We need a small electric twin-boom mapping plane for our dealers to sell to survey crews. One person throws it off a field and flies it by live forward video. It carries up to 50 g of the crew's own recording gear, a box of 25 × 30 × 20 mm, and comes down on its belly in rough grass. Plan on 300 a year. It has to lie assembled in our standard case, so at most 800 mm span, 650 mm long and 130 mm high, and weigh no more than 750 g with the payload in.

It should cruise at 70 km/h for 20 minutes, dash at 175 km/h to get home in wind, and stall below 40 km/h so it can be thrown. Give it 10 N of static thrust. It must take an 8 g pull-out, and full elevator at top speed, which puts about 8 N on the tail. Dry weather only. Dealers already stock the four-cell pack (14.8 V, 1,550 mAh, 38 × 75 × 35 mm, 180 g, XT60 plug), autopilots on 30.5 mm square holes, video transmitters on 20 mm square holes and 14 mm wide cameras, so build round those.

Crews break wings. A dealer has to fit a spare one from the shelf to any aircraft with hand tools and no glue. Parts and labour should stay under €400, and I don't want a big tooling bill before we know how it sells. We have a bench workshop with a router, a laser and a paint corner. Around us are the usual suppliers: composites, castings, turned parts, plastics moulding, foam moulding, circuit boards, sheet metal, printing, die cutting and hobby-trade components.

**Design reasoning**

**What the speeds ask for**

The case and the stall speed set the wing. With the payload in I expect about 650 g, or 6.4 N. At 40 km/h the air gives 76 Pa, so a wing of 0.108 m² needs a lift coefficient of 0.78, which a plain section reaches. I get that area from a span of 710 mm over the tip plates, with a chord of 190 mm at the root and 102 mm at the tip, both with the elevon.

At 175 km/h the dynamic pressure is 1,450 Pa. That sets the control loads. For the wing joint I first take the 8 g pull-out: 20 N on each wing, 195 mm from the centre line.

**Where the propeller goes**

A propeller in the nose would stand in the camera's view and meet the grass first. I put it behind the wing, between the booms. The booms' inner faces are 141 mm apart, so a 120.65 mm propeller clears each by 10 mm. A 2,450 rpm/V motor gives 0.1 N·m at about 26 A and 0.15 N·m at 38 A, inside a 40 A speed controller. At 30,000 rpm the pitch advances 60 m/s, against 49 m/s at the dash.

The shaft is 37 mm above the ground line and the blade radius is 60 mm, so a stopped blade could reach 23 mm below the ground. Fins that much deeper would make the aircraft 133 mm high, too much for the case. A higher motor would push the nose down harder under power. So I buy a folding propeller. Its pins sit 10 mm from the axis, and a blade hanging straight down clears the ground once folded 58° (10 + 50.3 cos 58° = 37). It can fold to 92°. The speed controller brakes the motor and the airstream lays the blades back. Folded, the tips end 27 mm ahead of the stabiliser. Spinning, they sweep 23 mm below the belly, where the thrower's hand lets go. So the autopilot must be set to keep the motor stopped until half a second after it has sensed the throw. If the arm swings on for 0.3 s of that, the aircraft still flies 1.6 m at 8 m/s before the motor starts, and the propeller is only 0.2 m behind the hand.

The motor sits on a bent bracket of 1.52 mm aluminium 5052. Thrust of 10 N acts 17 mm above its foot: 170 N·mm on a 26 mm wide bend is 17 MPa. The bracket is bolted to a plywood tray glued under the body.

**Foam, and what stiffens it**

Hand-laid composite shells would be stiff, but each takes hours of labour and cracks in a belly landing. I mould the body and both wings solid in EPP bead foam. That takes three sets of moulds, the one large tooling bill, and they form nearly every pocket in the same shot. In return the pockets open straight up or down with 1.5° of draft, a slide from the front forms the trough's cheeks, and the cross holes are drilled afterwards. The brief wants no big tooling bill before sales are known, so the first batch has to be cut from EPP block, at more labour apiece.

Bare foam is too soft in twist: at speed an elevon would turn the wing instead of rolling the aircraft. Each wing is therefore wrapped in 0.04 mm PET film, ironed on all round as a closed skin and cut out only at the servo, with thin glass and carbon rods let into the foam.

Bending goes through a 7 × 6 mm carbon tube that runs across the body and 100 mm into each wing. At the wing root, 20 N × 119.5 mm over a section modulus of 15.5 mm³ is 154 MPa. Even if the whole body hung from the foam edges nearest the centre, it would be 225 MPa. A 4 × 3 mm tube further aft keeps the wing's angle.

**Booms as flat boards**

Round carbon booms would need sockets on a soft body. A flat 5 mm foam board fits between body and wing, threaded on the same two joiners, and needs no bracket. Its weak direction is held by the tail, its strong one carries the 8 N. Each boom takes 4 N at 209 mm behind the rear joiner, or 836 N·mm. Two carbon strips of 3 × 0.5 mm lie 17.5 mm apart in its inner face, so each carries 48 N, or 32 MPa. Plywood doublers of 1.5 mm spread the joiners' load.

The 10 mm stabiliser has tabs that pass through the fins into mortises in the booms. They set the tail's angle without a jig. Fins and tip plates come off a steel-rule die. The booms are routed, because their recesses have several depths.

**Controls**

Elevons on the wing and an elevator on the tail do all the steering, with no rudders. Each has its own 12 g servo, rated 0.07 N·m and 0.2 N·m at stall. Full dynamic pressure over a whole elevon gives 0.085 N·m at its hinge. The servo turns 41.5° for the elevon's 40°, but near full down only 0.92° for each degree, so there it has to give 0.093 N·m. That is over its rating, though under half its stall torque. A pilot could hold it there, and a burnt-out servo at 175 km/h could send the aircraft into someone. So the autopilot must be set to allow the elevons' full 20° up to 150 km/h, where the servo gives just under 0.07 N·m, and to cut the throw above that with the square of the airspeed, to 15° at 175 km/h. If the load falls with the throw, the servo stays within its rating; the roll gets slower. The elevator needs 0.057 N·m at worst. Tape hinges along the top edge leave no play, and a 30° bevel underneath allows the 20° throw. The elevons are routed cedar, the pushrods 2 mm stainless wire in M2 ball links.

**Wings from the shelf**

Gluing the wings on would be lightest, but the dealer has to swap them. Each wing has a printed tongue that passes through the boom into the body, where one nylon M3 screw from below holds it. The tongue's slot is 4.8 × 4 mm, so the screw floats 0.9 mm along the span and 0.5 mm along the chord. For any wing to fit any body the sleeves must match too: they have 0.1 mm of play on joiners 81 mm apart, so they have to be glued in on a jig. The servo and light leads pass through the boom and plug together in a bay under a small hatch.

There are 19 different printed nylon pieces. Moulded, at a guess of €2,000 a tool, they would cost €38,000, or €127 an aircraft in the first year. Printing needs no tools.

**Balance and wiring**

The motor is far aft, so the 180 g pack goes right into the nose, against a foam pad. I estimate the neutral point at 29 mm behind the wing's datum and the balance 9 to 12 % of the mean chord ahead of it. The payload has its own strap at 12 mm ahead of the datum, where 50 g moves the balance only 2 mm. The pack slides 51 mm aft and lifts out without disturbing it.

The video transmitter stands behind the air inlets. Air passes the pack, the power board and the speed controller, then leaves at the rear. The power board lies under the autopilot. A 60 A fuse serves the motor and a separate 5 A one the converters, so the controls outlive a motor fault. Each plug on the board has a different number of ways. The elevator's lead runs in a groove of the left boom.

**Assembly and service**

Trays, anchors and nose frame are glued into the body first, then the motor is bolted in. The tail is built square on its tabs and slid on from behind. The joiners lock it, then come the wings, the rear and side hatches, the propeller, and last the battery and its hatch. Once its plug is off, the pushrod's ball is unscrewed from its arm and the plate's four screws are out, a wing servo comes out downward with its whole lead.

**Check against the brief**

- Case: met, 710 × 550 × 110 mm with the blades folded, against 800 × 650 × 130 mm.
- Mass: 650 g with payload by estimate; to be weighed.
- Payload: met, with room for 30 × 36 × 25 mm round a box of 25 × 30 × 20 mm.
- Hand launch and stall below 40 km/h: to be tested, with the motor's delay; the lift coefficient needed is 0.78.
- Live forward video: the camera looks out of the nose; radio range is to be tested.
- 20 minutes at 70 km/h: to be tested. Using 80 % of the pack gives 55 W. With 8 W for electronics and half the rest reaching the air, drag may be 1.2 N, a lift-to-drag ratio of 5.3.
- 175 km/h and 10 N of thrust: to be tested, with roll response at speed, since film and foam still twist. The autopilot has to cut the elevons' throw there to spare their servos; that the load falls with it is to be tested too.
- 8 g: the joiner holds by calculation, at 225 MPa against some 500 MPa for wrapped carbon tube; the foam round it needs a load test. Full elevator at top speed can stall the wing: its 8 N act 0.3 m behind a balance with 13 to 18 mm of margin. A full stall at top speed would load the joiner nearly three times as much, to between 430 and 620 MPa. So it needs a thicker tube, or the buyer's leave to cut the elevator's throw at speed.
- 8 N on the tail: the carbon strips hold by calculation, at 32 MPa where such strip bears some 600 MPa; the foam board is to be tested.
- Belly landing: to be tested. It depends on both blade hinges staying free.
- Wing swap: one wing screw, one hatch screw and two plugs, with no glue; the fit of any wing is to be tried once the jig exists.
- Stocked units: met; pack, autopilot, transmitter and camera fit their seats (43 mm wide and 38 mm high, holes at 30.5 and 20 mm, arms 14.1 mm apart).
- €400: not costed; parts and hours have to be priced before release, and the hours checked against 300 a year. Printed fittings, die-cut board and bought electronics serve it; the labour of cutting the first bodies and wings from block works against it.
- Tooling: missed with moulds from the start, and not costed. The three foam moulds are the main bill.
- Dry weather: met, but no more than that; the bays are open to cooling air.

Some weak spots stay open. Nothing looks straight down, so a vertical camera would need an opening in the belly. The fins are glued, so a broken one means a new tail. I have to ask the buyer whether the crews' gear must see the ground, and whether fins must be replaceable. The elevator lead has to be fed in from outside after the tail is on. The foam is under 3 mm thick in places beside grooves and holes, which must move if it tears there under load.

Apart from a thicker joiner, if the buyer keeps full elevator at top speed, one change is not yet in the model: it still has the body and wings moulded from the start, not cut from block for the first batch. I have yet to work out how a cutter gets at the trough's cheeks, which reach up to 8 mm behind its walls, and at corners of 2 mm radius some 50 mm deep, or else where to split the body and glue it, and what that labour costs.

design.py (build123d, millimetres) builds the pieces and their assembly, and ends with product, the parts list, where each made piece names the folder of its shop programs. Its other words: bodies: what moves as one, the first standing still; joins: how the copies of a body hold; joints: a tree, each at 0 in the pose drawn; stops: copies that meet at the end of a range; loops: pins that close a linkage; cables: drawn only; order: each copy with the way it comes from, and how far; show: about six seconds of the product at work; yearly: how many are made in a year; spec: the ratings, loads, sizes and flows of such a product; drives: what moves each axis; tools: tool points with their payload; balances: it walks, flies, swims or balances. Part 1 of 3:

FILE: design.py
import functools
import math

from build123d import *

# Nano Drak with twin-boom tail. x runs to the left wing tip, y aft from the leading edge, z up from the belly.

# ---- Main sizes
SPAN = 710
BOARD = 5  # white foam board of booms, fins, tip plates and elevator
ROOT_X = 70.5  # side of the centre body, inner face of a boom
WING_X = ROOT_X + BOARD
TIP_X = SPAN / 2 - BOARD
CHORD_Z = 35
DRAFT = 1.5  # of moulded pockets
ROUTED_R = 1.7  # corners of routed pockets
THROW = 20  # of each control surface, either way

# ---- Wing: leading edge, hinge, elevon's trailing edge, crest above and below
WING_ROOT = (-2, 172, 188, 11.2, 7)
WING_TIP = (-9, 65, 93, 3.6, 1.5)
FOIL = {1: [(0, 0), (0, 0.62), (0.17, 1.42), (0.5, 1.25), (0.8, 0.25), (1, 0)],  # Bezier polygons of the aerofoil above and below, shares of chord and crest
        -1: [(0, 0), (0, 0.55), (0.2, 1.5), (0.45, 1.3), (0.55, 0), (1, 0)]}
EDGE_T = 3.2  # wing at the hinge, and the elevon
FILM_T = 0.04  # clear laminate, ironed on all round: this closed skin takes the wing's twist, so that the elevons still roll it at 175 km/h
HINGE_Z = CHORD_Z + EDGE_T / 2
TAPE_LAND = 7
TAPE_W, TAPE_T = 12, 0.05  # it bends over the gap by 1.1 % at full throw, with 4 N mm
HINGE_GAP, HINGE_BEVEL, HINGE_LAND, END_GAP = 0.8, 30, 0.5, 1.5
ELEVON_TAPER, ELEVON_TE = 13, 1  # width of the taper underneath, and thickness left
SWEEP = math.degrees(math.atan2(WING_ROOT[1] - WING_TIP[1], TIP_X - WING_X))
STIFFENER_D = 1.2
STIFFENERS = [((79, 38), (346, 14), 1), ((110, 141), (326, 56), 1), ((140, 68), (346, 34), -1)]  # from, to, side
STIFFENER_SUNK = {1: 0.02, -1: 0.2}  # its ends under the foam's face, which is a little hollow below
WING_SLIT = ((108, 138), (WING_X - 1, 70))
GLUE_WELLS = (5, 47, 22, 2.6, 0.9)  # along the rear stiffener: number, pitch, length, width, depth
SERVO_PATCH = (93, 104, 56, 66, 0.2)  # shallow recess inboard of the servo's plate: x from, to, y from, to, depth
TIP_PLATE = [(-13, 30, 4), (-13, 40, 6), (8, 44, 40), (97, 57, 2), (88, 28, 4), (6, 28, 30)]  # y, z, corner radius

# ---- Joiners: y, z, diameter, bore, reach into the wing
FRONT_SPAR = (23, 34, 7, 6, 100)  # 155 MPa at 8 g, 430 MPa in a stall at top speed; it leaves 5 of foam over its slot
REAR_SPAR = (104, CHORD_Z, 4, 3, 45)
SLEEVE_WALL = 0.5

# ---- Wing roots
LOCK = (53.5, 45, 32)  # the wing's screw: x, y, underside of the tongue that it passes
ANCHOR, ANCHOR_HEAD = (8, 2.5, 4.6), (80.5, 86, 12)  # tongue: width, thickness, reach past the screw; its head in the wing: x from, to, width
LOCK_SLOT, TONGUE_PLAY = (4.8, 4), 0.5  # the screw floats 0.9 along the span and 0.5 along the chord, so any wing fits any body
ROOT_ANCHOR = (13.8, 13.6, 4.5)  # on the side bay's floor, against its outer wall
LEAD_HOLE = (58, 39, 10)  # y, z, diameter of the way from the boom through the side bay to the middle one; a lead's plug passes it
ROOT_HOLE = (59.5, 38, 8)  # the same in the boom
LEAD_SLOT = (WING_X - 3, 95, 56, 64.5, 40)  # and on to the servo: x from, to, y from, to, roof
LEAD_ROOM = (91, 107, 35.5, 60, 37.5)  # from there to the light
LEAD_SOCKET, LEAD_PLUG = (8, 4, 3.05), (5.5, 5.75)  # wire-to-wire, 1.25 mm: length, width, height without its ways; the plug's length, and its back from the socket's middle
ROOT_SOCKET_X, ROOT_LEADS = 48.5, {"Servo": (3, 45.6), "Light": (2, 41)}  # ways, y: each parts in the side bay, and is lifted out to be pulled
LIGHT = (44, 9, 0.8)  # wing light board
LIGHT_AT, LIGHT_LEAD = (121, 39, 31.5), -18
LIGHT_OHMS = 22  # on the power board, ahead of each light's lead

# ---- Centre body. Each row: y, half width, height of the parting; then for top and belly the control points of half a section:
# height on the centre line, corner x, shoulder (x, z), flank (x, z)
BODY_ROWS = [
    (-154, 37, 13, (55, 30, 32, 47, 34, 31, 19), (3, 26, 32, 4, 35, 6, 9)),
    (-110, 37, 14, (60, 30, 32, 52, 34, 34, 20), (1, 26, 32, 2, 35, 5, 10)),
    (-75, 38, 18, (63, 30, 32, 54, 34, 37, 24), (1, 26, 32, 2, 35, 7, 13)),
    (-45, 41, 26, (63, 30, 33, 54, 35, 40, 31), (1, 26, 32, 3, 36, 14, 21)),
    (-22, 48, 32, (62, 31, 34, 53, 38, 42, 36), (1, 26, 32, 6, 37, 25, 29)),
    (-9, 58, 34, (62, 32, 35, 52, 43, 42, 37), (1, 27, 33, 12, 39, 30, 32)),
    (-2, 71, 35, (61, 33, 35, 52, 50, 42, 38), (1, 27, 32, 18, 42, 31, 33)),
    (4, 86, 35, (61, 33, 36, 52, 57, 43, 38), (1, 27, 31, 24, 45, 31, 32)),
    (14, 96, 35, (60, 33, 36, 52, 65, 45, 39), (1, 27, 30, 27, 48, 27, 29)),
    (32, 96, 35, (58, 33, 37, 53, 70, 47, 41), (1, 30, 32, 28, 50, 27, 28)),
    (60, 96, 35, (55, 33, 38, 53, 70, 48, 42), (4, 31, 32, 29, 50, 29, 28)),
    (100, 96, 35, (51, 33, 38, 50, 70, 46, 41), (4, 31, 32, 31, 50, 30, 30)),
    (143, 96, 35, (46, 33, 38, 45, 70, 41, 38), (9, 29, 30, 33, 50, 32, 33)),
    (189, 96, 35, (40, 33, 38, 39, 70, 37, 36), (18, 26, 29, 33, 50, 33, 34)),
]
BODY_TAIL = [(ROOT_X, 176), (48, 184), (0, 187)]  # trailing edge in plan
RIB_X, RIB_W, RIB_Y = 37, 6, (170, 189)  # the two ribs on the trailing edge
NOSE_Y = BODY_ROWS[0][0]
SPIGOT = 10  # of the foam, inside the cap
NOTCH, NOTCH_BEVEL = (17, 158, 20), 183  # half width, front wall, floor; y where its walls turn out by 45 degrees
TROUGH = (21.5, 9, 8)  # half width, rear wall, floor
BAY = (25.5, 34, 128, 13)  # half width, front wall, rear wall, floor
PASSAGE_W = 42  # through the bulkhead between them
CHEEKS = (-12, (29.5, 13), (26.5, 46))  # the trough is wider than its opening: rear end, lower and upper corner (x, z)
ESC_BAY = (18, 142)  # half width and rear wall of the room for the motor's leads
FLOOR_CHANNEL, STRAP_CHANNEL = 4, 2  # under the trays, for screw heads and for straps
SIDE_BAY = (38, 60.5, 38, 86, 34.5)  # x from, to, y from, to, floor
PHASE_HOLE = (29, 12)  # z, diameter: motor leads and cooling air
NOSE_ROD = (1.5, 36, -155, 140)  # along each wall of the trough: diameter, z, front end, length
SKID = (10, 110, -36)  # belly strip: width, length, y

# ---- Hatches, in the deck's own plane: u across, v aft. The deck is flat behind v = 0 and bowed ahead of it.
HATCH_T, HATCH_PLAY = 1, 0.25
DECK_Y, DECK_Z, DECK_RAKE, DECK_R = 11, 60, 6, 600
NOSE_HALF, DECK_HALF = 24.5, 29.5
BATTERY_HATCH = (-122, 12)
FLARE = (-42, -2)
REAR_HATCH = (13, 134)
NAIL_SLOT = (34, 1.2, 5)  # between the front knobs: length, depth in the hatch, width of the opening under it
KEEPER = (6, 0.5)  # washer that keeps a front knob in the hatch
PANEL_L, RAIL_W, RAIL_LIP = 43, 3, 1.2
RAIL_PIPS = (30, 4, 1.4, 0.5)  # on top, near each end: pitch, length, width, height
RAIL_GROOVE = (1.6, 0.3, 0.8, 2)  # the front panel slides in from aft: depth, play, lip above, blind front end
PANEL_TAB = (8, 9)  # it reaches under the cap, whose screw passes it: width, length
HATCH_RIB = (18, -108, -5, 5)  # under the battery hatch: x, v from, to, height
TONGUE = (30, 16, 6)  # width, length, reach under the panel
FRONT_KNOBS, REAR_KNOBS, HATCH_SCREWS = (22, 7.5), (24, 128.5), (23, 18)
KNOB_D, KNOB_LOW, KNOB_HIGH = 7, 3.5, 7
FRONT_BAR, REAR_BAR, BAR_T = (55, 3, 23), (57, 123.5, 133), 5  # width, v from, to
AERIAL_V, AERIAL_YAW = 26, -12
STUB_Y, STUB_D, STUB_Z, STUB_L = 149, 4.5, 38, 13
BEACON_SCREWS = [(-6, 61), (6, 61), (-12, 92), (12, 92)]
BEACON_LEDS = [(-7, 67), (7, 67), (-5, 92), (5, 92)]
VENT = (24, 1, 96)  # slit: length, width, v
BEACON = (31, 57, 96, 0.8, 3)  # board: width, v from, to, thickness, gap under the hatch
BEACON_LEAD, LEAD_PITCH, LEAD_BORE = 79, 4, 0.7  # v of its lead; the two holes of a light's lead
SIDE_HATCH = (28, -58, 14, 6)  # width, v from, to, radius of the front corners
SIDE_AT, SIDE_RAKE, SIDE_ROLL, SIDE_R = (50, 85, 49.5), 6, 10, 350
SIDE_SCREW_V, SIDE_MAGNET_V = 10.5, -53
SIDE_SLIT = (3.5, 1, 5)  # length, width, behind the front edge
MAGNET = (4, 2)
SIDE_PAD = (12, 8, 5)
PITOT = (13, 19, 5, 7)  # fairing: width, length, height; tube ahead of it
PITOT_TAIL_R, PITOT_WELL = 1.5, (1.5, 9)  # its rounded tail; the hole on top by which the tube is glued: diameter, behind the fairing's tip
PITOT_D, PITOT_BORE, PITOT_Z = 2, 1.2, 2.2
PITOT_V, PITOT_R, PITOT_END = 7, 4, 2  # the tube turns back under the panel: v and radius of the bend, v of its end
HOSE, SENSOR_V, SENSOR_PORTS = (3, 1.8, 13), -13, 3.4  # hose: diameter, bore, length; air data sensor under the panel, pitch of its ports
STATIC_PORT, STATIC_L = (-31.9, -118, 50), 16  # a tube that ends flush in the nose's right side

# ---- Nose cap: y, then half a section from the top down
CAP_ROWS = [(NOSE_Y, [(31.5, 56), (38.5, 12), (33, 2)]), (-166, [(31.5, 54), (38, 12), (32.5, 2)]), (-207, [(33, 22), (35, 14), (32, 10)])]
CAP_WALL, CAP_PLAY = 1, 0.15
HOOD = (15.5, 22, 30)  # half width on top and at its foot, height at the front
LENS_NOTCH = 8  # the lens opening runs up into the hood's edge
CAP_SCREW_V, CAP_LUG = -PANEL_L / 2 - 5, (11, 12, 1.3)  # its screw, in the panel's plane; the lug that laps the panel: width, length, thickness
CAMERA_Z, CAMERA_Y, CAMERA_W, LENS_D = 20, -192, 14, 10
FRAME_T, FRAME_PILOT, FRAME_ARM = 1, 4, 1.6  # plate, the lips that locate it in the trough, the camera's arms
FRAME_Y = NOSE_Y - SPIGOT
FRAME_WINDOW = [(20.5, 16, 1.5), (27.5, 16, 1.5), (25, 43, 1.5), (20.5, 43, 1.5)]  # the cooling air passes beside the battery
SHELF = (13, 8, 51, 1.5, -138)  # two over the battery's front end, each with a soft wedge under it: x, width, underside, thickness, rear end
VIDEO_AERIAL = (24.5, 0, 32, 4, 26)  # upright in a niche of the trough's wall, over 80 behind the battery and far from the heat sink: x, y, z, diameter, length
AERIAL_LEAD_Z = 23  # its coax, in a slot under the niche and along the cheek

# ---- Tail: y, z, corner radius
BOOM = [(-6, 30.5, 5), (-6, 39.5, 5), (6, 44.5, 30), (38, 50, 120), (328, 44, 2), (324, 25, 4), (38, 23, 120), (6, 26.5, 30)]
FIN = [(258, 25, 2), (257, 46, 30), (248, 74, 80), (232, 110, 3), (273, 110, 3), (302, 77, 150), (335, 46, 4), (331, 22, 20), (312, 0, 8), (279, 0, 4), (268, 22, 6)]
FIN_X = ROOT_X - BOARD
STAB = (273, 323, 42, 10)  # leading edge, hinge, top, thickness
STAB_TAB, TAB_PLAY, TAB_DEEP = (280, 316), 0.1, 3  # it passes the fin into a mortise of the boom, which sets the tail's incidence
ELEVATOR_CHORD = 20
STRIP, STRIP_LINES = (3, 0.5), [((30, 45.6), (275, 41.8)), ((30, 26.7), (275, 27.7))]  # two carbon flanges in a boom's inner face
DOUBLERS, DOUBLER_T = [(15.5, 35.5, 29, 42), (88, 115, 29.5, 41)], 1.5  # plywood round the joiners, in the same face: y from, to, z from, to
TAIL_HOLE = (121, 37.5, 7)  # through body and left boom, under the wing's root: y, z, diameter; the elevator's plug is fed in here once the tail is on
GROOVE_W, GROOVE_DEEP, GROOVE_END = 3.4, 1.5, (252, 32)  # for that lead, in the left boom; it comes out ahead of the fin
LEAD_TAPE = (178, 240)  # over it, beside the propeller
TAIL_LEAD_Y, TAIL_SOCKET_X, TAIL_WAYS = 287, 48, 3

# ---- Servos, 12 g: x along the shaft from the arm's inner face, y along the case, z along the arm
SERVO_L, SERVO_W, SERVO_H, SERVO_NEAR = 23.7, 11.5, 20, 6
SERVO_EARS, SERVO_EAR_PITCH, SERVO_EAR_T, SERVO_EAR_UP = 32, 28, 1.6, 14.8
SERVO_TOWER, SPLINE_D, SPLINE_H = 3.8, 3.9, 3.5
ARM_R, ARM_T, ARM_HUB = 18.5, 2, 2.7
SERVO_BASE = -(SERVO_H + SERVO_TOWER + 0.3 + ARM_HUB)
SERVO_MID = SERVO_L / 2 - SERVO_NEAR
SERVO_DEPTH = 11  # shaft below its plate
SERVO_STEP = (SERVO_BASE + SERVO_H, SERVO_W)  # x and y from the shaft: behind the gear cover, cradle and pocket are narrower
CRADLE_T, CRADLE_LUG, POST_D, SQUEEZE = 1.2, 6, 4.4, 0.3  # plate and cradle squeeze the foam between them
WING_SERVO, TAIL_SERVO = (121, 61, 33.5), (5.5, TAIL_LEAD_Y, STAB[2] - SERVO_DEPTH - SQUEEZE)
WING_PLATE, TAIL_PLATE = (13, 13.5, 3), (9.5, 9.5, 2.6)  # pitch of the screws in x and y, rim
PLATE_T, PLATE_SCREW_X, ARM_SLOT = 2.2, -2.8, 9
PLATE_BOSS, PLATE_DIMPLE = 1.4, (2.5, 1)  # height of the raised middle; diameter and depth of its dimple
BALL_D, BALL_OFF, LINK_L, LINK_THREAD = 4.8, 3.5, 13, 7  # M2 ball link
ROD_X = WING_SERVO[0] + ARM_T + BALL_OFF
HORN_T, HORN_BASE, HORN_PEG = 2.4, (13, 12.5, 1.5), 2.5
WING_HORN, TAIL_HORN = (6, 21), (4, 15)  # ball behind and above the hinge
ROD_D, ROD_SLEEVE, COLLAR = 2, (4, 54), (8, 15)

# ---- Motor 2207 and propeller
MOTOR_Y, MOTOR_Z = 173, 37
MOTOR_D, MOTOR_H, MOTOR_BASE, MOTOR_STATOR, MOTOR_STACK = 27.9, 19.2, 24, 22, 7
MOTOR_SHAFT, MOTOR_STUD, MOTOR_SEAT, MOTOR_CROSS, MOTOR_DEEP = 5, 13, 11, 16, 3.5
BRACKET_T, BRACKET_W, BRACKET_FOOT, BRACKET_CORNER = 1.52, 26, 14.5, 2
BRACKET_BOLTS = (7, 9.5, 3.4)  # x, ahead of the motor's face, diameter of the holes
BRACKET_LEADS = (7, 6, 2.2)  # offset and diameter of the hole for the leads, and the slit by which they go in
MOTOR_TRAY = (44, 148, 185, 3)  # width, y from, to, thickness
PROP_D, PROP_PITCH, PROP_HUB = 120.65, 120.65, (12, 6.5)  # it folds for the belly landing
YOKE_W, BLADE_PIN = 8.4, (2, 3.2, 0.6)  # over its forks; their riveted pins: diameter, diameter and height of the heads
BLADE_ROOT, BLADE_PLAY = (4, 5.6, 3.2), 0.1  # width along the pin, depth, reach past the pin; on each side in its fork
BLADE_HINGE, BLADE_Z = 10, PROP_HUB[1] - BLADE_ROOT[1] / 2  # pin from the shaft's axis, and behind the motor's seat
BLADE_FOLD = [-2, 92]  # aft from square to the shaft; at both ends the root meets the bottom of its fork

# ---- Inside
TRAY_T = 1.5
BATTERY, BATTERY_PAD = (38, 75, 35), (36, 35, 4)  # a pack 3 wider and 3 higher still goes home, between foam and under foam
WEDGE = (8, 1.5, 10, 1.5)  # holds the pack's front end down: width, squeeze, length of its flat, height left at the end of its ramp
BATTERY_Y = FRAME_Y + BATTERY_PAD[2] + BATTERY[1] / 2  # home against its pad it sets the balance, 9 to 12 % of the mean chord ahead of the neutral point at y = 29
BATTERY_SLIDE = 51  # aft, to clear the front panel
STRAP_Y, STRAP_W, STRAP_T, STRAP_SLOT = -99, 16, 1, 15  # the tray is cut back to x = STRAP_SLOT: a new strap is drawn in by the old one
PAYLOAD, PAYLOAD_Y, PAYLOAD_STRAP = (30, 36, 25), -12, 10  # its room, behind the battery's way out; it moves the balance 2 forward
BATTERY_TRAY = (2 * TROUGH[0] - 0.5, FRAME_Y + 0.5, 4)  # width, y from, to
VIDEO_Z, VIDEO_HOLES, VIDEO_GAP = 21, 20, 4  # the transmitter is screwed to the nose frame from ahead, behind the air inlets, and lifts out when the cap is off
VIDEO_BOX, VIDEO_BOSS = (28, 28, 6), 6
VIDEO_SOCKET = (4, -7.5)  # in its top edge: ways, x
STACK_Y, STACK_HOLES, STACK_LOW, STACK_HIGH = 57, 30.5, 4, 8
POWER_BOARD = (45, -20, 33.5, 1.2)  # width, from, to about the stack's centre, thickness
PITCH, BOARD_CORNER = 1.25, 2
HEADERS = {"Left wing": (5, 14.5, 22.7), "Right wing": (6, -14.5, 22.7), "Elevator": (3, 17.7, 29.6), "Beacon": (2, 9.95, 29.6), "Throttle": (4, -14.5, 29.6)}  # ways, x, y: no plug fits another's header
HEADER_H, PLUG_TOP = 4.05, 7.3  # JST GH, top entry
WIRE_PADS, WIRE_BORE = (3.6, -17, 30), 2.5  # x, battery's y, speed controller's y
HARNESS_AT = (0, 22.5)  # top entry, behind the autopilot's edge
ESC, ESC_Y, TIE_W = (18, 30, 6), 112, 2.5
BULLET, BULLET_XS, BULLET_Y = (3.5, 4.5, 7.5, 3.5), (5.5, 0, -5.5), 122.5  # motor's plugs: pin, outside, socket's length, plug's collar; upright on the speed controller
PLUG, PLUG_Y = (15.6, 12, 8.2), -59  # each half of the XT60; it hangs on its leads and is lifted out to be pulled
MODULE_Y = 74

TRAY_Z = TROUGH[2] + TRAY_T
BAY_TRAY_Z = BAY[3] + TRAY_T
POWER_Z = BAY_TRAY_Z + STACK_LOW
PILOT_Z = POWER_Z + POWER_BOARD[3] + STACK_HIGH
UP, DOWN = (Align.CENTER, Align.CENTER, Align.MIN), (Align.CENTER, Align.CENTER, Align.MAX)
SIDES = (1, -1)
ALONG_X, ALONG_Y, OVER = Rot(0, 90, 0), Rot(-90, 0, 0), Rot(180, 0, 0)
PILOT_HOLE = 1.7  # for a 2.2 tapping screw
DECK = Pos(0, DECK_Y, DECK_Z) * Rot(-DECK_RAKE, 0, 0)
SIDE = Pos(SIDE_AT) * Rot(-SIDE_RAKE, 0, 0) * Rot(0, SIDE_ROLL, 0)


# ======== Helpers

def rounded(corners):
    """A face through corners (u, v, radius)."""
    with BuildSketch() as face:
        with BuildLine():
            Polyline(*[c[:2] for c in corners], close=True)
        make_face()
        for u, v, r in corners:
            if r:
                fillet(face.vertices().sort_by_distance((u, v, 0))[0], r)
    return face.sketch


def both(half):
    """Points of half an outline, and their mirror images."""
    return [*half, *[(-p[0], *p[1:]) for p in half[::-1]]]


def prism(sketch, plane, length):
    with BuildPart() as solid:
        with BuildSketch(plane):
            add(sketch)
        extrude(amount=length, dir=plane.z_dir)
    return solid.part


def block(x0, x1, y0, y1, z0, z1):
    return Solid.make_box(abs(x1 - x0), abs(y1 - y0), abs(z1 - z0), Plane((min(x0, x1), min(y0, y1), min(z0, z1))))


def pocket(x0, x1, y0, y1, floor, way=1, r=2, reach=70):
    """The room of a moulded pocket, opening from its floor up (1) or down (-1) with draft."""
    grow = reach * math.tan(math.radians(DRAFT))
    with BuildPart() as room:
        for z, more in ((floor, 0), (floor + way * reach, grow)):
            with BuildSketch(Plane.XY.offset(z)):
                with Locations(((x0 + x1) / 2, (y0 + y1) / 2)):
                    RectangleRounded(abs(x1 - x0) + 2 * more, abs(y1 - y0) + 2 * more, r + more)
        loft(ruled=True)
    return room.part


def toward(point, way):
    return Plane(point, z_dir=way).location


def line_frame(a, b):
    """x runs from a to b, y lies level."""
    a, way = Vector(a), (Vector(b) - Vector(a)).normalized()
    return Plane(a, x_dir=way, z_dir=way.cross(Vector(0, 0, 1).cross(way))).location


def channel(a, b, width, way):
    """A round-bottomed groove about the line a to b, open upward (1) or downward (-1)."""
    reach = 25
    wide = width / 2 + reach * math.tan(math.radians(DRAFT))
    with BuildPart() as room:
        with BuildSketch(Plane.YZ):
            with BuildLine():
                ThreePointArc((-width / 2, 0), (0, -way * width / 2), (width / 2, 0))
                Polyline((width / 2, 0), (wide, way * reach), (-wide, way * reach), (-width / 2, 0))
            make_face()
        extrude(amount=(Vector(b) - Vector(a)).length, dir=(1, 0, 0))
    return line_frame(a, b) * room.part


def bow(v, radius):
    """The place v along a deck that is flat behind v = 0 and bowed ahead of it."""
    return Pos(0, v, 0) if v >= 0 else Pos(0, 0, -radius) * Rot(-math.degrees(v / radius), 0, 0) * Pos(0, 0, radius)


def bowed(outline, radius, low, high):
    """What lies between the heights low and high over such a deck, inside an outline."""
    box = outline.bounding_box()
    ahead = 1.1 * box.min.Y - 8
    at = lambda v, w: tuple((bow(v, radius) * Pos(0, 0, w)).position)[1:]
    with BuildPart() as shell:
        with BuildSketch(Plane.YZ):
            with BuildLine():
                for w in (low, high):
                    ThreePointArc(at(ahead, w), at(ahead / 2, w), at(0, w))
                    Line(at(0, w), at(box.max.Y + 5, w))
                for v in (ahead, box.max.Y + 5):
                    Line(at(v, low), at(v, high))
            make_face()
        extrude(amount=box.size.X, both=True)
        add(prism(outline, Plane.XY.offset(-40), 80), mode=Mode.INTERSECT)
    return shell.part


def mirrored(part):
    return part.mirror(Plane.YZ)


def across(place, side):
    """The place on the given side of the aircraft, for a piece that is symmetric in x."""
    p = Plane(place)
    flip = lambda v: Vector(side * v.X, v.Y, v.Z)
    return Plane(flip(p.origin), x_dir=side * flip(p.x_dir), z_dir=flip(p.z_dir)).location


def tube(d, bore, length):
    with BuildPart() as part:
        with BuildSketch():
            Circle(d / 2)
            if bore:
                Circle(bore / 2, mode=Mode.SUBTRACT)
        extrude(amount=length)
    return part.part


def square(pitch):
    return [(sx * pitch / 2, sy * pitch / 2) for sx in SIDES for sy in SIDES]


def pair(u, v):
    return [(side * u, v) for side in SIDES]


def socket_height(ways):
    return LEAD_SOCKET[2] + ways * PITCH


# ======== Centre body

def body_rows(count=36):
    """Rows at even steps, on curves that pass through the given ones without overshoot."""
    rows = [(*r[:3], *r[3], *r[4]) for r in BODY_ROWS]
    steps = [math.hypot(b[0] - a[0], b[1] - a[1]) for a, b in zip(rows, rows[1:])]
    rates = [[(v - u) / h for u, v in zip(a, b)] for a, b, h in zip(rows, rows[1:], steps)]
    slopes = [rates[0], *([2 * p * q / (p + q) if p * q > 0 else 0 for p, q in zip(a, b)] for a, b in zip(rates, rates[1:])), rates[-1]]
    out = []
    for i in range(count):
        s, k = i * sum(steps) / (count - 1), 0
        while k < len(steps) - 1 and s > steps[k]:
            s, k = s - steps[k], k + 1
        t, h = s / steps[k], steps[k]
        out.append([(1 + 2 * t) * (1 - t) ** 2 * a + t * (1 - t) ** 2 * h * p + t * t * (3 - 2 * t) * b + t * t * (t - 1) * h * q
                    for a, b, p, q in zip(rows[k], rows[k + 1], slopes[k], slopes[k + 1])])
    return out


def body_section(row):
    y, half, parting = row[:3]
    edges = []
    for way, (centre, corner, x1, z1, x2, z2, edge) in ((1, row[3:10]), (-1, row[10:])):
        points = both([(half, parting), (half - 0.3, edge), (x2, z2), (x1, z1), (corner, centre), (corner - 6, centre), (corner / 3, centre)])[::way]
        knots = [0] * 3 + list(range(len(points) - 2)) + [len(points) - 3] * 3
        edges.append(Edge.make_bspline([(x, y, z) for x, z in points], knots, 3))
    return Wire(edges)


def cap_section(k, inset=0.0):
    with BuildSketch() as face:
        Polygon(*both(CAP_ROWS[k][1])[::-1], align=None)
        if inset:
            offset(amount=-inset, kind=Kind.INTERSECTION)
    return face.sketch


def station(y):
    return Plane.XZ.offset(-y)


@functools.cache
def body_skin():
    with BuildPart() as skin:
        add(Solid.make_loft([body_section(row) for row in body_rows()]))
        with BuildSketch(Plane.XY.offset(-5)):
            with BuildLine():
                tail = both(BODY_TAIL[:-1])
                Spline(*tail[:2], BODY_TAIL[-1], *tail[2:])
                Polyline(tail[0], (ROOT_X, NOSE_Y - 5), (-ROOT_X, NOSE_Y - 5), tail[-1])
            make_face()
        extrude(amount=80, dir=(0, 0, 1), mode=Mode.INTERSECT)
        for k in (0, 1):  # spigot under the cap
            with BuildSketch(station(NOSE_Y - k * SPIGOT)):
                add(cap_section(k, CAP_WALL + CAP_PLAY))
        loft(ruled=True)
        for side in SIDES:  # ribs on the trailing edge
            with BuildSketch(Plane.XY.offset(CHORD_Z - 3)):
                with Locations((side * RIB_X, sum(RIB_Y) / 2)):
                    SlotOverall(RIB_Y[1] - RIB_Y[0], RIB_W, rotation=90)
            with BuildSketch(Plane((side * RIB_X, sum(RIB_Y) / 2, CHORD_Z + 7)).rotated((-7, 0, 0))):
                SlotOverall(RIB_Y[1] - RIB_Y[0] - 1.5, RIB_W - 2, rotation=90)
            loft(ruled=True)
    return skin.part


def battery_hatch_outline(front, play=0.0):
    a, b = NOSE_HALF + play, DECK_HALF + play
    return rounded(both([(a, front - play, 0.5), (a, FLARE[0], 150), (b, FLARE[1], 100), (b, BATTERY_HATCH[1] + 6 * play, 0.5)]))


def rear_hatch_outline(play=0.0):
    return rounded(both([(DECK_HALF + play, REAR_HATCH[0] - play, 0.5), (DECK_HALF + play, REAR_HATCH[1] + play, 2 + play)]))


def side_hatch_outline(front, play=0.0):
    width, _, rear, r = SIDE_HATCH
    return rounded(both([(width / 2 + play, front - play, r + play), (width / 2 + play, rear + play, 1.5 + play)]))


def seen(v, radius):
    """How far ahead the place v of a bowed deck lies, seen from above."""
    return bow(v, radius).position.Y


def panel_place():
    return DECK * bow(BATTERY_HATCH[0] - PANEL_L / 2 - HATCH_PLAY, DECK_R)


def seat(place, width, length, depth, r=1):
    """A pocket whose floor lies depth under a raked place; its walls have draft."""
    x, y, z = (place * Pos(0, 0, -depth)).position
    return pocket(x - width / 2, x + width / 2, y - length / 2, y + length / 2, z - 4, r=r, reach=30) & place * block(-60, 60, -60, 60, -depth, 40)


def tongue_way(x0, x1, side_play, top_play):
    """Open below, for the wing's anchor."""
    (_, y, z), (wide, thick, _) = LOCK, ANCHOR
    return pocket(x0, x1, y - wide / 2 - side_play, y + wide / 2 + side_play, z + thick + top_play, way=-1, r=1, reach=25)


def aerial_niche():
    """In the trough's left wall: the video aerial's seat, and the slot that leads its coax into the cheek."""
    x, y, z, d, _ = VIDEO_AERIAL
    r = d / 2 + 0.05
    return [pocket(TROUGH[0] - d, x + r, y - r, y + r, z, r=d / 2), pocket(TROUGH[0] - d, x + 0.8, CHEEKS[0] - 1, y + 0.8, AERIAL_LEAD_Z - 1, r=0.7)]


@functools.cache
def body_pockets():
    """What the upper half of the mould forms, and what the lower half forms."""
    half, rear, floor = TROUGH
    deck = rounded(both([(NOSE_HALF + HATCH_PLAY, seen(BATTERY_HATCH[0], DECK_R) - 3, 0), (NOSE_HALF + HATCH_PLAY, FLARE[0], 150),
                         (DECK_HALF + HATCH_PLAY, FLARE[1], 100), (DECK_HALF + HATCH_PLAY, REAR_HATCH[1] + HATCH_PLAY, 2)]))
    above = [
        DECK * bowed(deck, DECK_R, -HATCH_T, 12),
        panel_place() * block(-NOSE_HALF - 0.1, NOSE_HALF + 0.1, -PANEL_L / 2 - 16, PANEL_L / 2, -HATCH_T - RAIL_LIP, 12),
        pocket(-half, half, NOSE_Y - SPIGOT - 6, rear, floor),
        pocket(-half + 3, half - 3, STRAP_Y - STRAP_W / 2 - 8, BAY[1] - 4, floor - STRAP_CHANNEL, reach=8),
        pocket(-half + 0.5, half - 0.5, STRAP_Y - STRAP_W / 2 - 1, STRAP_Y + STRAP_W / 2 + 1, floor - STRAP_CHANNEL + 0.5, reach=6, r=1),
        *aerial_niche(),
        pocket(-PASSAGE_W / 2, PASSAGE_W / 2, rear - 5, BAY[1] + 5, floor + 0.5),
        pocket(-BAY[0], BAY[0], *BAY[1:]),
        pocket(-BAY[0] + 4.5, BAY[0] - 4.5, BAY[1] + 3.5, ESC_Y + 6, BAY[3] - FLOOR_CHANNEL, reach=8),
        pocket(-ESC_BAY[0], ESC_BAY[0], BAY[2] - 5, ESC_BAY[1], BAY[3] + 2),
        pocket(-NOTCH[0], NOTCH[0], NOTCH[1], 200, NOTCH[2] - 0.5, r=3),
        Pos(0, NOTCH_BEVEL - NOTCH[0], 0) * Rot(0, 0, 45) * pocket(0, 40, 0, 40, NOTCH[2] - 0.5),
        *[seat(DECK * Pos(0, (v0 + v1) / 2, 0), width + 0.4, v1 - v0 + 1.2, HATCH_T + BAR_T) for width, v0, v1 in (FRONT_BAR, REAR_BAR)],
        Pos(0, STUB_Y, PHASE_HOLE[0] + 4) * tube(STUB_D + 0.1, 0, 20),
    ]
    side = [
        SIDE * bowed(side_hatch_outline(seen(SIDE_HATCH[1], SIDE_R), HATCH_PLAY + 0.2), SIDE_R, -HATCH_T, 10),
        pocket(*SIDE_BAY, r=3),
        seat(SIDE * Pos(0, SIDE_SCREW_V, 0), SIDE_PAD[0] + 1.6, SIDE_PAD[1] + 1.2, HATCH_T + SIDE_PAD[2]),
        seat(SIDE * bow(SIDE_MAGNET_V, SIDE_R), MAGNET[0] + 0.8, MAGNET[0] + 0.8, HATCH_T + 2 * MAGNET[1], r=MAGNET[0] / 2 + 0.3),
        seat(SIDE * bow(SIDE_HATCH[1] - 2, SIDE_R), 5.4, 14, HATCH_T + 2.5, r=2),  # finger notch; it runs into the magnet's seat
    ]
    below = [pocket(-MOTOR_TRAY[0] / 2 - 0.2, MOTOR_TRAY[0] / 2 + 0.2, MOTOR_TRAY[1] - 0.2, 200, NOTCH[2], way=-1, reach=30)]
    root = tongue_way(LOCK[0] - ANCHOR[2] - 2 * TONGUE_PLAY, ROOT_X + 3, TONGUE_PLAY, TONGUE_PLAY)
    return [*above, *side, *map(mirrored, side)], [*below, root, mirrored(root)]


def cheek_corners(y):
    """Lower and upper corner of the trough's side at y; it narrows aft, for draft."""
    _, (x0, z0), (x1, z1) = CHEEKS
    more = (y - NOSE_Y) * math.tan(math.radians(-DRAFT / 2.5))
    return (x0 + more, z0 - more), (x1 + more, z1 + more)


def cheek_section(y):
    return rounded(both([(*corner, 2) for corner in cheek_corners(y)]))


def body_cheeks(front):
    """What a slide forms from the front, on both sides of the trough."""
    with BuildPart() as room:
        for y in (CHEEKS[0], front):
            with BuildSketch(station(y)):
                add(cheek_section(y))
        loft(ruled=True)
    return room.part


def body_holes():
    """Drilled after moulding: start, direction, diameter, depth."""
    cross = [(*FRONT_SPAR[:3], PASSAGE_W / 2), (*REAR_SPAR[:3], BAY[0]), (*LEAD_HOLE, BAY[0])]
    return [*[((side * ROOT_X, y, z), (-side, 0, 0), d, ROOT_X - x) for y, z, d, x in cross for side in SIDES],
            ((ROOT_X, *TAIL_HOLE[:2]), (-1, 0, 0), TAIL_HOLE[2], ROOT_X - BAY[0]),
            ((STATIC_PORT[0] - 0.5, *STATIC_PORT[1:]), (1, 0, 0), PITOT_D + 0.05, -STATIC_PORT[0] - TROUGH[0]),
            ((0, NOTCH[1], PHASE_HOLE[0]), (0, -1, 0), PHASE_HOLE[1], NOTCH[1] - ESC_BAY[1] + 1)]


@functools.cache
def make_centre_body():
    above, below = body_pockets()
    with BuildPart() as body:
        add(body_skin())
        add([*above, *below, body_cheeks(NOSE_Y - SPIGOT - 1)], mode=Mode.SUBTRACT)
        add([toward(Vector(start) - Vector(way), way) * tube(d, 0, depth + 3) for start, way, d, depth in body_holes()], mode=Mode.SUBTRACT)
    return body.part


# ======== Wings

def aerofoil(x, way, inset):
    """The wing's upper (1) or lower (-1) line at x."""
    front, hinge, _, upper, lower = [a + (b - a) * (x - WING_X) / (TIP_X - WING_X) for a, b in zip(WING_ROOT, WING_TIP)]
    chord, crest = hinge - TAPE_LAND - front - inset, upper if way > 0 else lower
    return Edge.make_bezier(*[(x, front + inset + s * chord, CHORD_Z + way * max(h * crest + s * EDGE_T / 2 - inset, 0)) for s, h in FOIL[way]])


def wing_section(x, hinge, inset):
    edges, ends = [], []
    for way in SIDES:
        edges.append(aerofoil(x, way, inset))
        ends.append((x, hinge - inset, CHORD_Z + way * (EDGE_T / 2 - inset)))
        edges.append(Edge.make_line(edges[-1] @ 1, ends[-1]))
    return Wire([*edges, Edge.make_line(*ends)])


@functools.cache
def wing_skin(inset=FILM_T):
    """The foam's face, or with no inset the film's."""
    return Solid.make_loft([wing_section(WING_X, WING_ROOT[1], inset), wing_section(TIP_X, WING_TIP[1], inset)], ruled=True)


def on_wing(x, y, side, sunk=0.0):
    """The point that lies sunk under the wing's upper (1) or lower (-1) face."""
    heights = [side * p.Z for p, _ in wing_skin().find_intersection_points(Axis((max(x, WING_X + 0.1), y, 0), (0, 0, 1)))]
    return Vector(x, y, side * (max(heights) - sunk))


def stiffener_ends(k):
    a, b, side = STIFFENERS[k]
    return [on_wing(*p, side, STIFFENER_D / 2 + STIFFENER_SUNK[side]) for p in (a, b)]


def plate_screws(plate):
    return [(PLATE_SCREW_X - k * plate[0], side * plate[1] / 2) for k in (0, 1) for side in SIDES]


def plate_outline(plate, guard, more=0.0):
    """A servo plate: a lobe at each screw and, on the wings, a guard round the arm."""
    px, py, rim = plate
    with BuildSketch() as face:
        with Locations((PLATE_SCREW_X - px / 2, 0)):
            Rectangle(px + 2 * (rim - 0.7 + more), py + 2 * (rim - 0.7 + more))
        with Locations(*plate_screws(plate)):
            Circle(rim + more)
        if guard:
            with Locations((ARM_T / 2, 0)):
                SlotOverall(2 * (ARM_SLOT + 2.2 + more), 7 + 2 * more, rotation=90)
    return face.sketch


SERVO_ROOM = (SERVO_BASE - 1, ARM_T + 2.5, SERVO_MID - SERVO_EARS / 2 - 0.8, SERVO_MID + SERVO_EARS / 2 + 0.8)  # x and y from the shaft
SERVO_ROOF, POST_HOLE = SERVO_W / 2 + 0.15 + CRADLE_T, POST_D + 0.4


def arm_window(plate):
    return -0.9, ARM_T + 0.9, -plate[1] / 2 - 2.4, plate[1] / 2 + 2.4


def wing_servo_room():
    """Open below; it narrows aft, where the wing gets thin."""
    x0, x1, y0, y1 = SERVO_ROOM
    front, rear = [pocket(x0, x, y0, y, SERVO_ROOF, way=-1, r=1.6, reach=25) for x, y in ((x1, SERVO_STEP[1] + 0.5), (SERVO_STEP[0] + 0.6, y1))]
    return Pos(WING_SERVO) * (front + rear)


@functools.cache
def wing_pockets():
    """What the upper half of the mould forms, and what the lower half forms."""
    r = POST_HOLE / 2
    windows = [arm_window(WING_PLATE), *[(u - r, u + r, v - r, v + r) for u, v in plate_screws(WING_PLATE)]]
    above = [*[Pos(WING_SERVO) * pocket(*box, SERVO_ROOF - 1, r=1.6, reach=25) for box in windows],
             prism(plate_outline(WING_PLATE, True, 0.3), Plane(Vector(WING_SERVO) + (0, 0, SERVO_DEPTH + SQUEEZE)), 5)]
    lx, ly, lz = LIGHT_AT
    (x0, x1, wide), roof = ANCHOR_HEAD, LOCK[2] + ANCHOR[1]
    below = [wing_servo_room(), tongue_way(WING_X - 3, x0 + 2, 0.2, 0), pocket(x0 - 0.1, x1 + 0.1, LOCK[1] - wide / 2 - 0.1, LOCK[1] + wide / 2 + 0.1, roof, way=-1, r=1, reach=25),
             *[pocket(*room, way=-1, r=1, reach=25) for room in (LEAD_SLOT, LEAD_ROOM)],
             pocket(lx - LIGHT[0] / 2 - 0.3, lx + LIGHT[0] / 2 + 0.3, ly - LIGHT[1] / 2 - 0.3, ly + LIGHT[1] / 2 + 0.3, lz, way=-1, r=1, reach=15)]
    for y, z, d, _, reach in (FRONT_SPAR, REAR_SPAR):
        below.append(channel((WING_X - 3, y, z), (WING_X + reach + 0.2, y, z), d + 2 * SLEEVE_WALL + 0.1, -1))
    for k, (_, _, side) in enumerate(STIFFENERS):
        a, b = stiffener_ends(k)
        more = (b - a).normalized() * 0.3
        (above if side > 0 else below).append(channel(a - more, b + more, STIFFENER_D + 0.1, side))
    (a, b, _), (count, pitch, long, wide, deep) = STIFFENERS[1], GLUE_WELLS
    along = lambda s: on_wing(*tuple(Vector(a) + (Vector(b) - Vector(a)).normalized() * s)[:2], 1, deep - wide / 2)
    above += [channel(along(k * pitch + 0.5), along(k * pitch + long), wide, 1) for k in range(count)]
    above += [channel(*[on_wing(*p, 1, 0.1) for p in WING_SLIT], 1, 1), channel(*[on_wing(*p, 1, 0.2) for p in (a, WING_SLIT[0])], 1.6, 1),
              pocket(*SERVO_PATCH[:4], on_wing(SERVO_PATCH[1], SERVO_PATCH[3], 1, SERVO_PATCH[4]).Z, r=1, reach=10)]
    return above, below


@functools.cache
def make_left_wing():
    above, below = wing_pockets()
    with BuildPart() as wing:
        add(wing_skin())
        for room in above + below:
            add(room, mode=Mode.SUBTRACT)
    return wing.part


def make_right_wing():
    return mirrored(make_left_wing())


@functools.cache
def make_left_wing_film():  # it bridges the slots and the light, and is cut out only at the servo; its lap at the hinge is left off
    with BuildPart() as film:
        add(wing_skin(0))
        add(wing_skin(), mode=Mode.SUBTRACT)
        add(wing_servo_room(), mode=Mode.SUBTRACT)
        add(prism(plate_outline(WING_PLATE, True, 0.5), Plane(Vector(WING_SERVO) + (0, 0, SERVO_ROOF)), 10), mode=Mode.SUBTRACT)
    return film.part


def make_right_wing_film():
    return mirrored(make_left_wing_film())


# The hinge's frame: x outboard along the hinge from the root, y aft, z = 0 on top.
HINGE = Pos(WING_X, WING_ROOT[1], HINGE_Z) * Rot(0, 0, -SWEEP) * Pos(0, HINGE_GAP / 2, 0)
TAIL_HINGE = Pos(0, STAB[1] + HINGE_GAP / 2, STAB[2])


def from_hinge(x, y):
    """The point (x, y) of the left wing's plan, in the hinge's frame."""
    return tuple((HINGE.inverse() * Pos(x, y, HINGE_Z)).position)[:2]


def hinge_y(x):
    return WING_ROOT[1] - (x - WING_X) * math.tan(math.radians(SWEEP)) + HINGE_GAP / 2 / math.cos(math.radians(SWEEP))


def elevon_corners():
    x0, x1, behind = WING_X + END_GAP, TIP_X - END_GAP, HINGE_GAP / 2 / math.cos(math.radians(SWEEP))
    return [from_hinge(*p) for p in ((x0, hinge_y(x0) + behind), (x1, hinge_y(x1) + behind), (x1 - 1, WING_TIP[2]), (x0, WING_ROOT[2]))]


HORN_X = ROD_X - BALL_OFF - HORN_T / 2  # middle of a wing horn's blade
HORN_AT = from_hinge(HORN_X, hinge_y(HORN_X))[0]
TAIL_HORN_X = TAIL_SERVO[0] - ARM_T + HORN_T / 2


def horn_pegs(skew):
    """The two pegs of a horn, from the place where its blade crosses the hinge."""
    u = -math.tan(math.radians(skew)) * (1.5 + HORN_BASE[1] / 2)
    return [(u + side * 3.5, 8) for side in SIDES]


def hinge_bevel(x0, x1, thickness):
    """The wedge that comes off the lower front edge of a control surface."""
    with BuildSketch() as wedge:
        Polygon((HINGE_GAP / 2, -HINGE_LAND), (HINGE_GAP / 2 - 1, -thickness - 1), (HINGE_GAP / 2 + (thickness + 1 - HINGE_LAND) * math.tan(math.radians(HINGE_BEVEL)), -thickness - 1), align=None)
    return prism(wedge.sketch, Plane.YZ.offset(x0), x1 - x0)


@functools.cache
def make_left_elevon():
    corners = elevon_corners()
    with BuildPart() as elevon:
        add(prism(rounded([(*p, 0) for p in corners]), Plane.XY, -EDGE_T))
        add(hinge_bevel(-20, 320, EDGE_T), mode=Mode.SUBTRACT)
        slope = math.degrees(math.atan2(EDGE_T - ELEVON_TE, ELEVON_TAPER))
        add(line_frame((*corners[3], -ELEVON_TE), (*corners[2], -ELEVON_TE)) * Rot(slope, 0, 0) * block(-20, 320, -20, 5, -5, 0), mode=Mode.SUBTRACT)
        with Locations(*[(HORN_AT + u, v) for u, v in horn_pegs(SWEEP)]):
            Hole(HORN_PEG / 2 + 0.1)
    return elevon.part


def make_right_elevon():
    return mirrored(make_left_elevon())

def make_tip_plate():  # rigid PP foam board, as are booms, fins and tail
    with BuildPart() as plate:
        add(prism(rounded(TIP_PLATE), Plane.YZ, BOARD))
    return plate.part


# ======== Tail

STRIP_L = round(math.dist(*STRIP_LINES[0]))


def boom_holes(side):
    return [*[(y, z, d + 0.1) for y, z, d, *_ in (FRONT_SPAR, REAR_SPAR)], ROOT_HOLE, *([TAIL_HOLE] if side > 0 else [])]


def doubler_outline(k, play=0.0):
    y0, y1, z0, z1 = DOUBLERS[k]
    with BuildSketch() as face:
        with Locations(((y0 + y1) / 2, (z0 + z1) / 2)):
            RectangleRounded(y1 - y0 + 2 * play, z1 - z0 + 2 * play, ROUTED_R + play)
    return face.sketch


def boom_recesses(side):
    """In the inner face, with their depths: seats of the doublers and mortise of the stabiliser; grooves, the reliefs at the mortise's corners, slot of the wing's anchor."""
    (y0, low, _), _, (y1, top, _), _ = fin_slot()
    with BuildSketch() as mortise:
        with Locations(((y0 + y1) / 2, (low + top) / 2)):
            RectangleRounded(y1 - y0, top - low, ROUTED_R)
    lines = [(*line, STRIP[1]) for line in STRIP_LINES] + ([(TAIL_HOLE[:2], GROOVE_END, GROOVE_DEEP)] if side > 0 else [])
    lines += [((y0, z), (y1, z), TAB_DEEP) for z in (low + GROOVE_W / 2, top - GROOVE_W / 2)]
    lines.append((*[(LOCK[1] + way * (ANCHOR[0] / 2 + TONGUE_PLAY - 1.1), LOCK[2] + ANCHOR[1] / 2) for way in SIDES], BOARD + 0.2))
    grooves = []
    for a, b, depth in lines:
        with BuildSketch() as way:
            SlotCenterPoint((Vector(a) + Vector(b)) / 2, b, GROOVE_W)
        grooves.append((way.sketch, depth))
    return [*[(doubler_outline(k, 0.2), DOUBLER_T) for k in (0, 1)], (mortise.sketch, TAB_DEEP)], grooves


def boom(side):
    seats, grooves = boom_recesses(side)
    with BuildPart() as part:
        add(prism(rounded(BOOM), Plane.YZ, side * BOARD))
        for outline, depth in seats + grooves:
            add(prism(outline, Plane.YZ, side * depth), mode=Mode.SUBTRACT)
        for y, z, d in boom_holes(side):
            with Locations(Pos(0, y, z) * ALONG_X):
                Hole(d / 2)
    return part.part


def make_left_boom():
    return boom(1)


def make_right_boom():
    return boom(-1)


def doubler(k):
    y, z, d = boom_holes(1)[k]
    with BuildPart() as part:
        with BuildSketch():
            add(doubler_outline(k))
            with Locations((y, z)):
                Circle(d / 2, mode=Mode.SUBTRACT)
        extrude(amount=DOUBLER_T)
    return part.part


def make_front_doubler():
    return doubler(0)


def make_rear_doubler():
    return doubler(1)


def fin_slot():
    """Takes the stabiliser's tab."""
    (y0, y1), top, low = STAB_TAB, STAB[2] + TAB_PLAY, STAB[2] - STAB[3] - TAB_PLAY
    return [(y0 - TAB_PLAY, low, 0), (y1 + TAB_PLAY, low, 0), (y1 + TAB_PLAY, top, 0), (y0 - TAB_PLAY, top, 0)]


def make_fin():
    with BuildPart() as fin:
        with BuildSketch(Plane.YZ):
            add(rounded(FIN))
            add(rounded(fin_slot()), mode=Mode.SUBTRACT)
        extrude(amount=BOARD, dir=(1, 0, 0))
    return fin.part


def stabiliser_corners():
    tab = ROOT_X + TAB_DEEP - 0.3
    return both([(FIN_X, STAB[0], 0), (FIN_X, STAB_TAB[0], 0), (tab, STAB_TAB[0], 0), (tab, STAB_TAB[1], 0), (FIN_X, STAB_TAB[1], 0), (FIN_X, STAB[1], 0)])


def stabiliser_pockets():
    """Routed from below, for the servo, its lead and its arm: x from, to, y from, to, height of the floor."""
    x, y, z = TAIL_SERVO
    placed = lambda x0, x1, y0, y1: (x - x1, x - x0, y + y0, y + y1)
    return [(*placed(*SERVO_ROOM), z + SERVO_ROOF), (x - SERVO_BASE - 4, FIN_X - 1, y - 2.2, y + 2.2, TAIL_SOCKET_Z + socket_height(TAIL_WAYS) / 2),
            (*placed(*arm_window(TAIL_PLATE)), STAB[2] + 0.3)]


TAIL_SOCKET_Z = STAB[2] - STAB[3] + 0.6 + socket_height(TAIL_WAYS) / 2
TAIL_POSTS = [(TAIL_SERVO[0] - u, TAIL_SERVO[1] + v) for u, v in plate_screws(TAIL_PLATE)]


def make_stabiliser():
    with BuildPart() as stab:
        add(prism(rounded(stabiliser_corners()), Plane.XY.offset(STAB[2]), -STAB[3]))
        for x0, x1, y0, y1, floor in stabiliser_pockets():
            with BuildSketch(Plane.XY.offset(floor)):
                with Locations(((x0 + x1) / 2, (y0 + y1) / 2)):
                    RectangleRounded(x1 - x0, y1 - y0, ROUTED_R)
            extrude(amount=-STAB[3] - 1, mode=Mode.SUBTRACT)
        with Locations(*[(x, y, STAB[2]) for x, y in TAIL_POSTS]):
            Hole(POST_HOLE / 2)
    return stab.part


def elevator_outline():
    half = FIN_X - 1
    return rounded(both([(half, HINGE_GAP / 2, 0), (half, ELEVATOR_CHORD, 5)]))


def make_elevator():
    with BuildPart() as elevator:
        add(prism(elevator_outline(), Plane.XY, -BOARD))
        add(hinge_bevel(-FIN_X, FIN_X, BOARD), mode=Mode.SUBTRACT)
        with Locations(*[(TAIL_HORN_X + u, v) for u, v in horn_pegs(0)]):
            Hole(HORN_PEG / 2 + 0.1)
    return elevator.part


# ======== Nose

def hood(inset):
    """The camera's hood on top of the cap."""
    top, foot, high = HOOD
    (y0, rear), (y1, front) = CAP_ROWS[1:]
    with BuildPart() as solid:
        for y, z, wide in ((y0 - 1, rear[0][1] - 1, top + 0.5), (y1 + inset, high + 0.5 * inset, foot)):
            low = z - 8 if y > y1 + 5 else front[0][1] - 1
            with BuildSketch(station(y)):
                Polygon(*both([(wide - inset, low - 2 * inset), (top - inset, z - inset)]), align=None)
        loft(ruled=True)
    return solid.part


def cap_screw_place():
    return panel_place() * Pos(0, CAP_SCREW_V, 0)


def make_nose_cap():
    front = CAP_ROWS[-1][0]
    with BuildPart() as cap:
        for k, (y, _) in enumerate(CAP_ROWS):
            with BuildSketch(station(y)):
                add(cap_section(k))
        loft(ruled=True)
        add(hood(0))
        for k, (y, _) in enumerate(CAP_ROWS):
            with BuildSketch(station(max(y, front + CAP_WALL))):
                add(cap_section(k, CAP_WALL))
        loft(ruled=True, mode=Mode.SUBTRACT)
        add(hood(CAP_WALL), mode=Mode.SUBTRACT)
        with BuildSketch(station(front - 1)):  # lens opening
            with Locations((0, CAMERA_Z)):
                Circle(LENS_D / 2 + 0.6)
                Rectangle(LENS_NOTCH, HOOD[2], align=(Align.CENTER, Align.MIN))
            with Locations(*pair(20, CAMERA_Z - 4)):
                SlotOverall(16, 4)
        extrude(amount=-CAP_WALL - 1.3, mode=Mode.SUBTRACT)
        with BuildSketch(Plane(cap_screw_place())):
            with Locations((0, 1)):
                RectangleRounded(*CAP_LUG[:2], 2)
        extrude(amount=CAP_LUG[2])
        add(cap_screw_place() * block(-PANEL_TAB[0] / 2 - 0.3, PANEL_TAB[0] / 2 + 0.3, -4.4, 10, -HATCH_T, 0), mode=Mode.SUBTRACT)
        with Locations(cap_screw_place() * Pos(0, 0, CAP_LUG[2])):
            Hole(1.4, 3)
    return cap.part


def make_nose_frame():  # stops the battery, shields it from the video transmitter, and carries that, the camera, the wedges and the cap's screw
    front, (shelf_x, shelf_w, shelf_z, shelf_t, shelf_end) = FRAME_Y - FRAME_T, SHELF
    wide, near, knee = VIDEO_BOX[0] / 2 + 0.5, CAMERA_W / 2 + 0.05, front - VIDEO_GAP - VIDEO_BOX[2] - 4
    arm = [(wide, front), (wide, knee), (near, knee - 6), (near, CAMERA_Y - 5), (near + FRAME_ARM, CAMERA_Y - 5), (near + FRAME_ARM, knee - 6.8), (wide + FRAME_ARM, knee - 0.8), (wide + FRAME_ARM, front)]
    bosses = [(x, VIDEO_Z + z) for x, z in square(VIDEO_HOLES)]
    with BuildPart() as frame:
        with BuildSketch(station(FRAME_Y)):
            add(cap_section(1, CAP_WALL + CAP_PLAY))
            for side in SIDES:
                add(rounded([(side * x, z, r) for x, z, r in FRAME_WINDOW[::side]]), mode=Mode.SUBTRACT)
            with Locations((0, VIDEO_Z)):  # these two are closed by the battery's pad
                RectangleRounded(24, 12, 3, mode=Mode.SUBTRACT)
            with Locations((0, VIDEO_Z + 18.5)):
                RectangleRounded(24, 8, 3, mode=Mode.SUBTRACT)
        extrude(amount=FRAME_T, dir=(0, -1, 0))
        with BuildSketch(station(FRAME_Y)):  # pilots
            add(offset(cheek_section(FRAME_Y + FRAME_PILOT), -0.15, mode=Mode.PRIVATE))
            add(offset(cheek_section(FRAME_Y + FRAME_PILOT), -1.15, mode=Mode.PRIVATE), mode=Mode.SUBTRACT)
            Rectangle(2 * TROUGH[0] + 3, 200, mode=Mode.SUBTRACT)
        extrude(amount=FRAME_PILOT, dir=(0, 1, 0))
        with BuildSketch(station(front)):
            with Locations(*bosses):
                Circle(VIDEO_BOSS / 2)
        extrude(amount=VIDEO_GAP, dir=(0, -1, 0))
        for side in SIDES:
            add(prism(rounded([(side * x, y, 0) for x, y in arm[::side]]), Plane.XY.offset(CAMERA_Z - 4), 8))
            add(block(side * wide, side * (wide + FRAME_ARM), front - 3, front, 7, shelf_z - 1))  # rib
        with BuildSketch(station(FRAME_Y)):  # shelves
            with Locations(*pair(shelf_x, shelf_z + shelf_t / 2)):
                Rectangle(shelf_w, shelf_t)
        extrude(amount=shelf_end - FRAME_Y, dir=(0, 1, 0))
        add(cap_screw_place() * block(-3.5, 3.5, -8, 3.5, -HATCH_T - 4.5, -HATCH_T) & block(-4, 4, front, NOSE_Y, 0, 100))
        add(cap_screw_place() * block(-5, 5, -4.4, 5, -HATCH_T, 2), mode=Mode.SUBTRACT)
        with Locations(cap_screw_place() * Pos(0, 0, -HATCH_T)):
            Hole(1.75, 5)
        with Locations(*[Pos(x, FRAME_Y, z) * ALONG_Y for x, z in bosses]):  # for M2 inserts
            Hole(1.5, FRAME_T + VIDEO_GAP)
        with Locations(Pos(near + FRAME_ARM, CAMERA_Y, CAMERA_Z) * ALONG_X):
            Hole(1.1, 2 * (near + FRAME_ARM))
    return frame.part


PAD_Z = TRAY_Z + BATTERY_PAD[1] / 2 + 0.5
PAD_CORNERS = both([(BATTERY_PAD[0] / 2, -BATTERY_PAD[1] / 2, 2), (BATTERY_PAD[0] / 2, BATTERY_PAD[1] / 2, 2)])


def make_battery_pad():
    with BuildPart() as pad:
        add(prism(rounded(PAD_CORNERS), Plane.XY, BATTERY_PAD[2]))
    return pad.part


def wedge_corners():
    """From the pad aft, and from the shelf down."""
    _, squeeze, flat, tip = WEDGE
    length, high = SHELF[4] - FRAME_Y - BATTERY_PAD[2], SHELF[2] - TRAY_Z - BATTERY[2] + squeeze
    return [(0, 0, 0), (0, -high, 0), (flat, -high, 5), (length, -tip, 0), (length, 0, 0)]


def make_battery_wedge():  # soft foam, drawn free; its ramp takes a pack that has swollen
    with BuildPart() as wedge:
        add(prism(rounded(wedge_corners()), Plane.XY, WEDGE[0]))
    return wedge.part


def make_front_panel():
    depth, play, _, blind = RAIL_GROOVE
    half, end = NOSE_HALF - RAIL_W - play, PANEL_L / 2
    tongue, shoulder = half + depth, blind + 0.2 - end
    with BuildPart() as panel:
        with BuildSketch():
            tab = [(PANEL_TAB[0] / 2, -end - PANEL_TAB[1], 2), (PANEL_TAB[0] / 2, -end, 0.5)]
            add(rounded(both([*tab, (half, -end, 0.5), (half, shoulder, 0), (tongue, shoulder, 0.5), (tongue, end, 0.5)])))
            with Locations((0, CAP_SCREW_V)):
                Circle(1.4, mode=Mode.SUBTRACT)
            with Locations((0, (PITOT_END + PITOT_V + PITOT_R + PITOT_D / 2) / 2)):  # the tube's hook passes here
                RectangleRounded(PITOT_D + 0.4, PITOT_V + PITOT_R + PITOT_D / 2 - PITOT_END + 0.8, 0.3, mode=Mode.SUBTRACT)
        extrude(amount=-HATCH_T)
    return panel.part


def make_left_rail():
    depth, play, lip, blind = RAIL_GROOVE
    top, low = play + lip, -HATCH_T - RAIL_LIP
    with BuildPart() as rail:
        with BuildSketch(Plane.XZ):
            Polygon((0, top), (-RAIL_W, top), (-RAIL_W, -HATCH_T), (-2 * RAIL_W, -HATCH_T), (-2 * RAIL_W, low), (0, low), align=None)
        extrude(amount=PANEL_L / 2, both=True)
        add(block(-RAIL_W - 1, depth - RAIL_W, blind - PANEL_L / 2, PANEL_L, -HATCH_T, play), mode=Mode.SUBTRACT)
        with BuildSketch(Plane.XY.offset(top)):
            with Locations(*[(-RAIL_W / 2, way * RAIL_PIPS[0] / 2) for way in SIDES]):
                SlotOverall(*RAIL_PIPS[1:3], rotation=90)
        extrude(amount=RAIL_PIPS[3])
    return rail.part


def make_right_rail():
    return mirrored(make_left_rail())


PITOT_TIP, PITOT_LOW = PANEL_L / 2 - 1.5 - PITOT[1] - PITOT[3], PITOT_Z - 2 * PITOT_R


def make_pitot_fairing():
    width, length, height, reach = PITOT
    with BuildPart() as fairing:
        for v, w, h in ((PITOT_TIP + reach, 4.2, 4.2), (PITOT_TIP + reach + length, width, height)):
            with BuildSketch(station(v)):
                add(rounded(both([(w / 2, 0, 0), (w / 2 - 0.1, h, 1.8)])))
        loft(ruled=True)
        fillet(fairing.edges().group_by(Axis.Y)[-1].sort_by(Axis.Z)[1:], PITOT_TAIL_R)
        with Locations((0, PITOT_TIP + reach + PITOT_WELL[1], height)):
            Hole(PITOT_WELL[0] / 2, height)
        with BuildSketch(station(PITOT_TIP)):  # bed of the tube
            SlotCenterPoint((0, 0), (0, PITOT_Z), PITOT_D + 0.1)
        extrude(amount=PITOT_V + PITOT_R + PITOT_D - PITOT_TIP, dir=(0, 1, 0), mode=Mode.SUBTRACT)
    return fairing.part
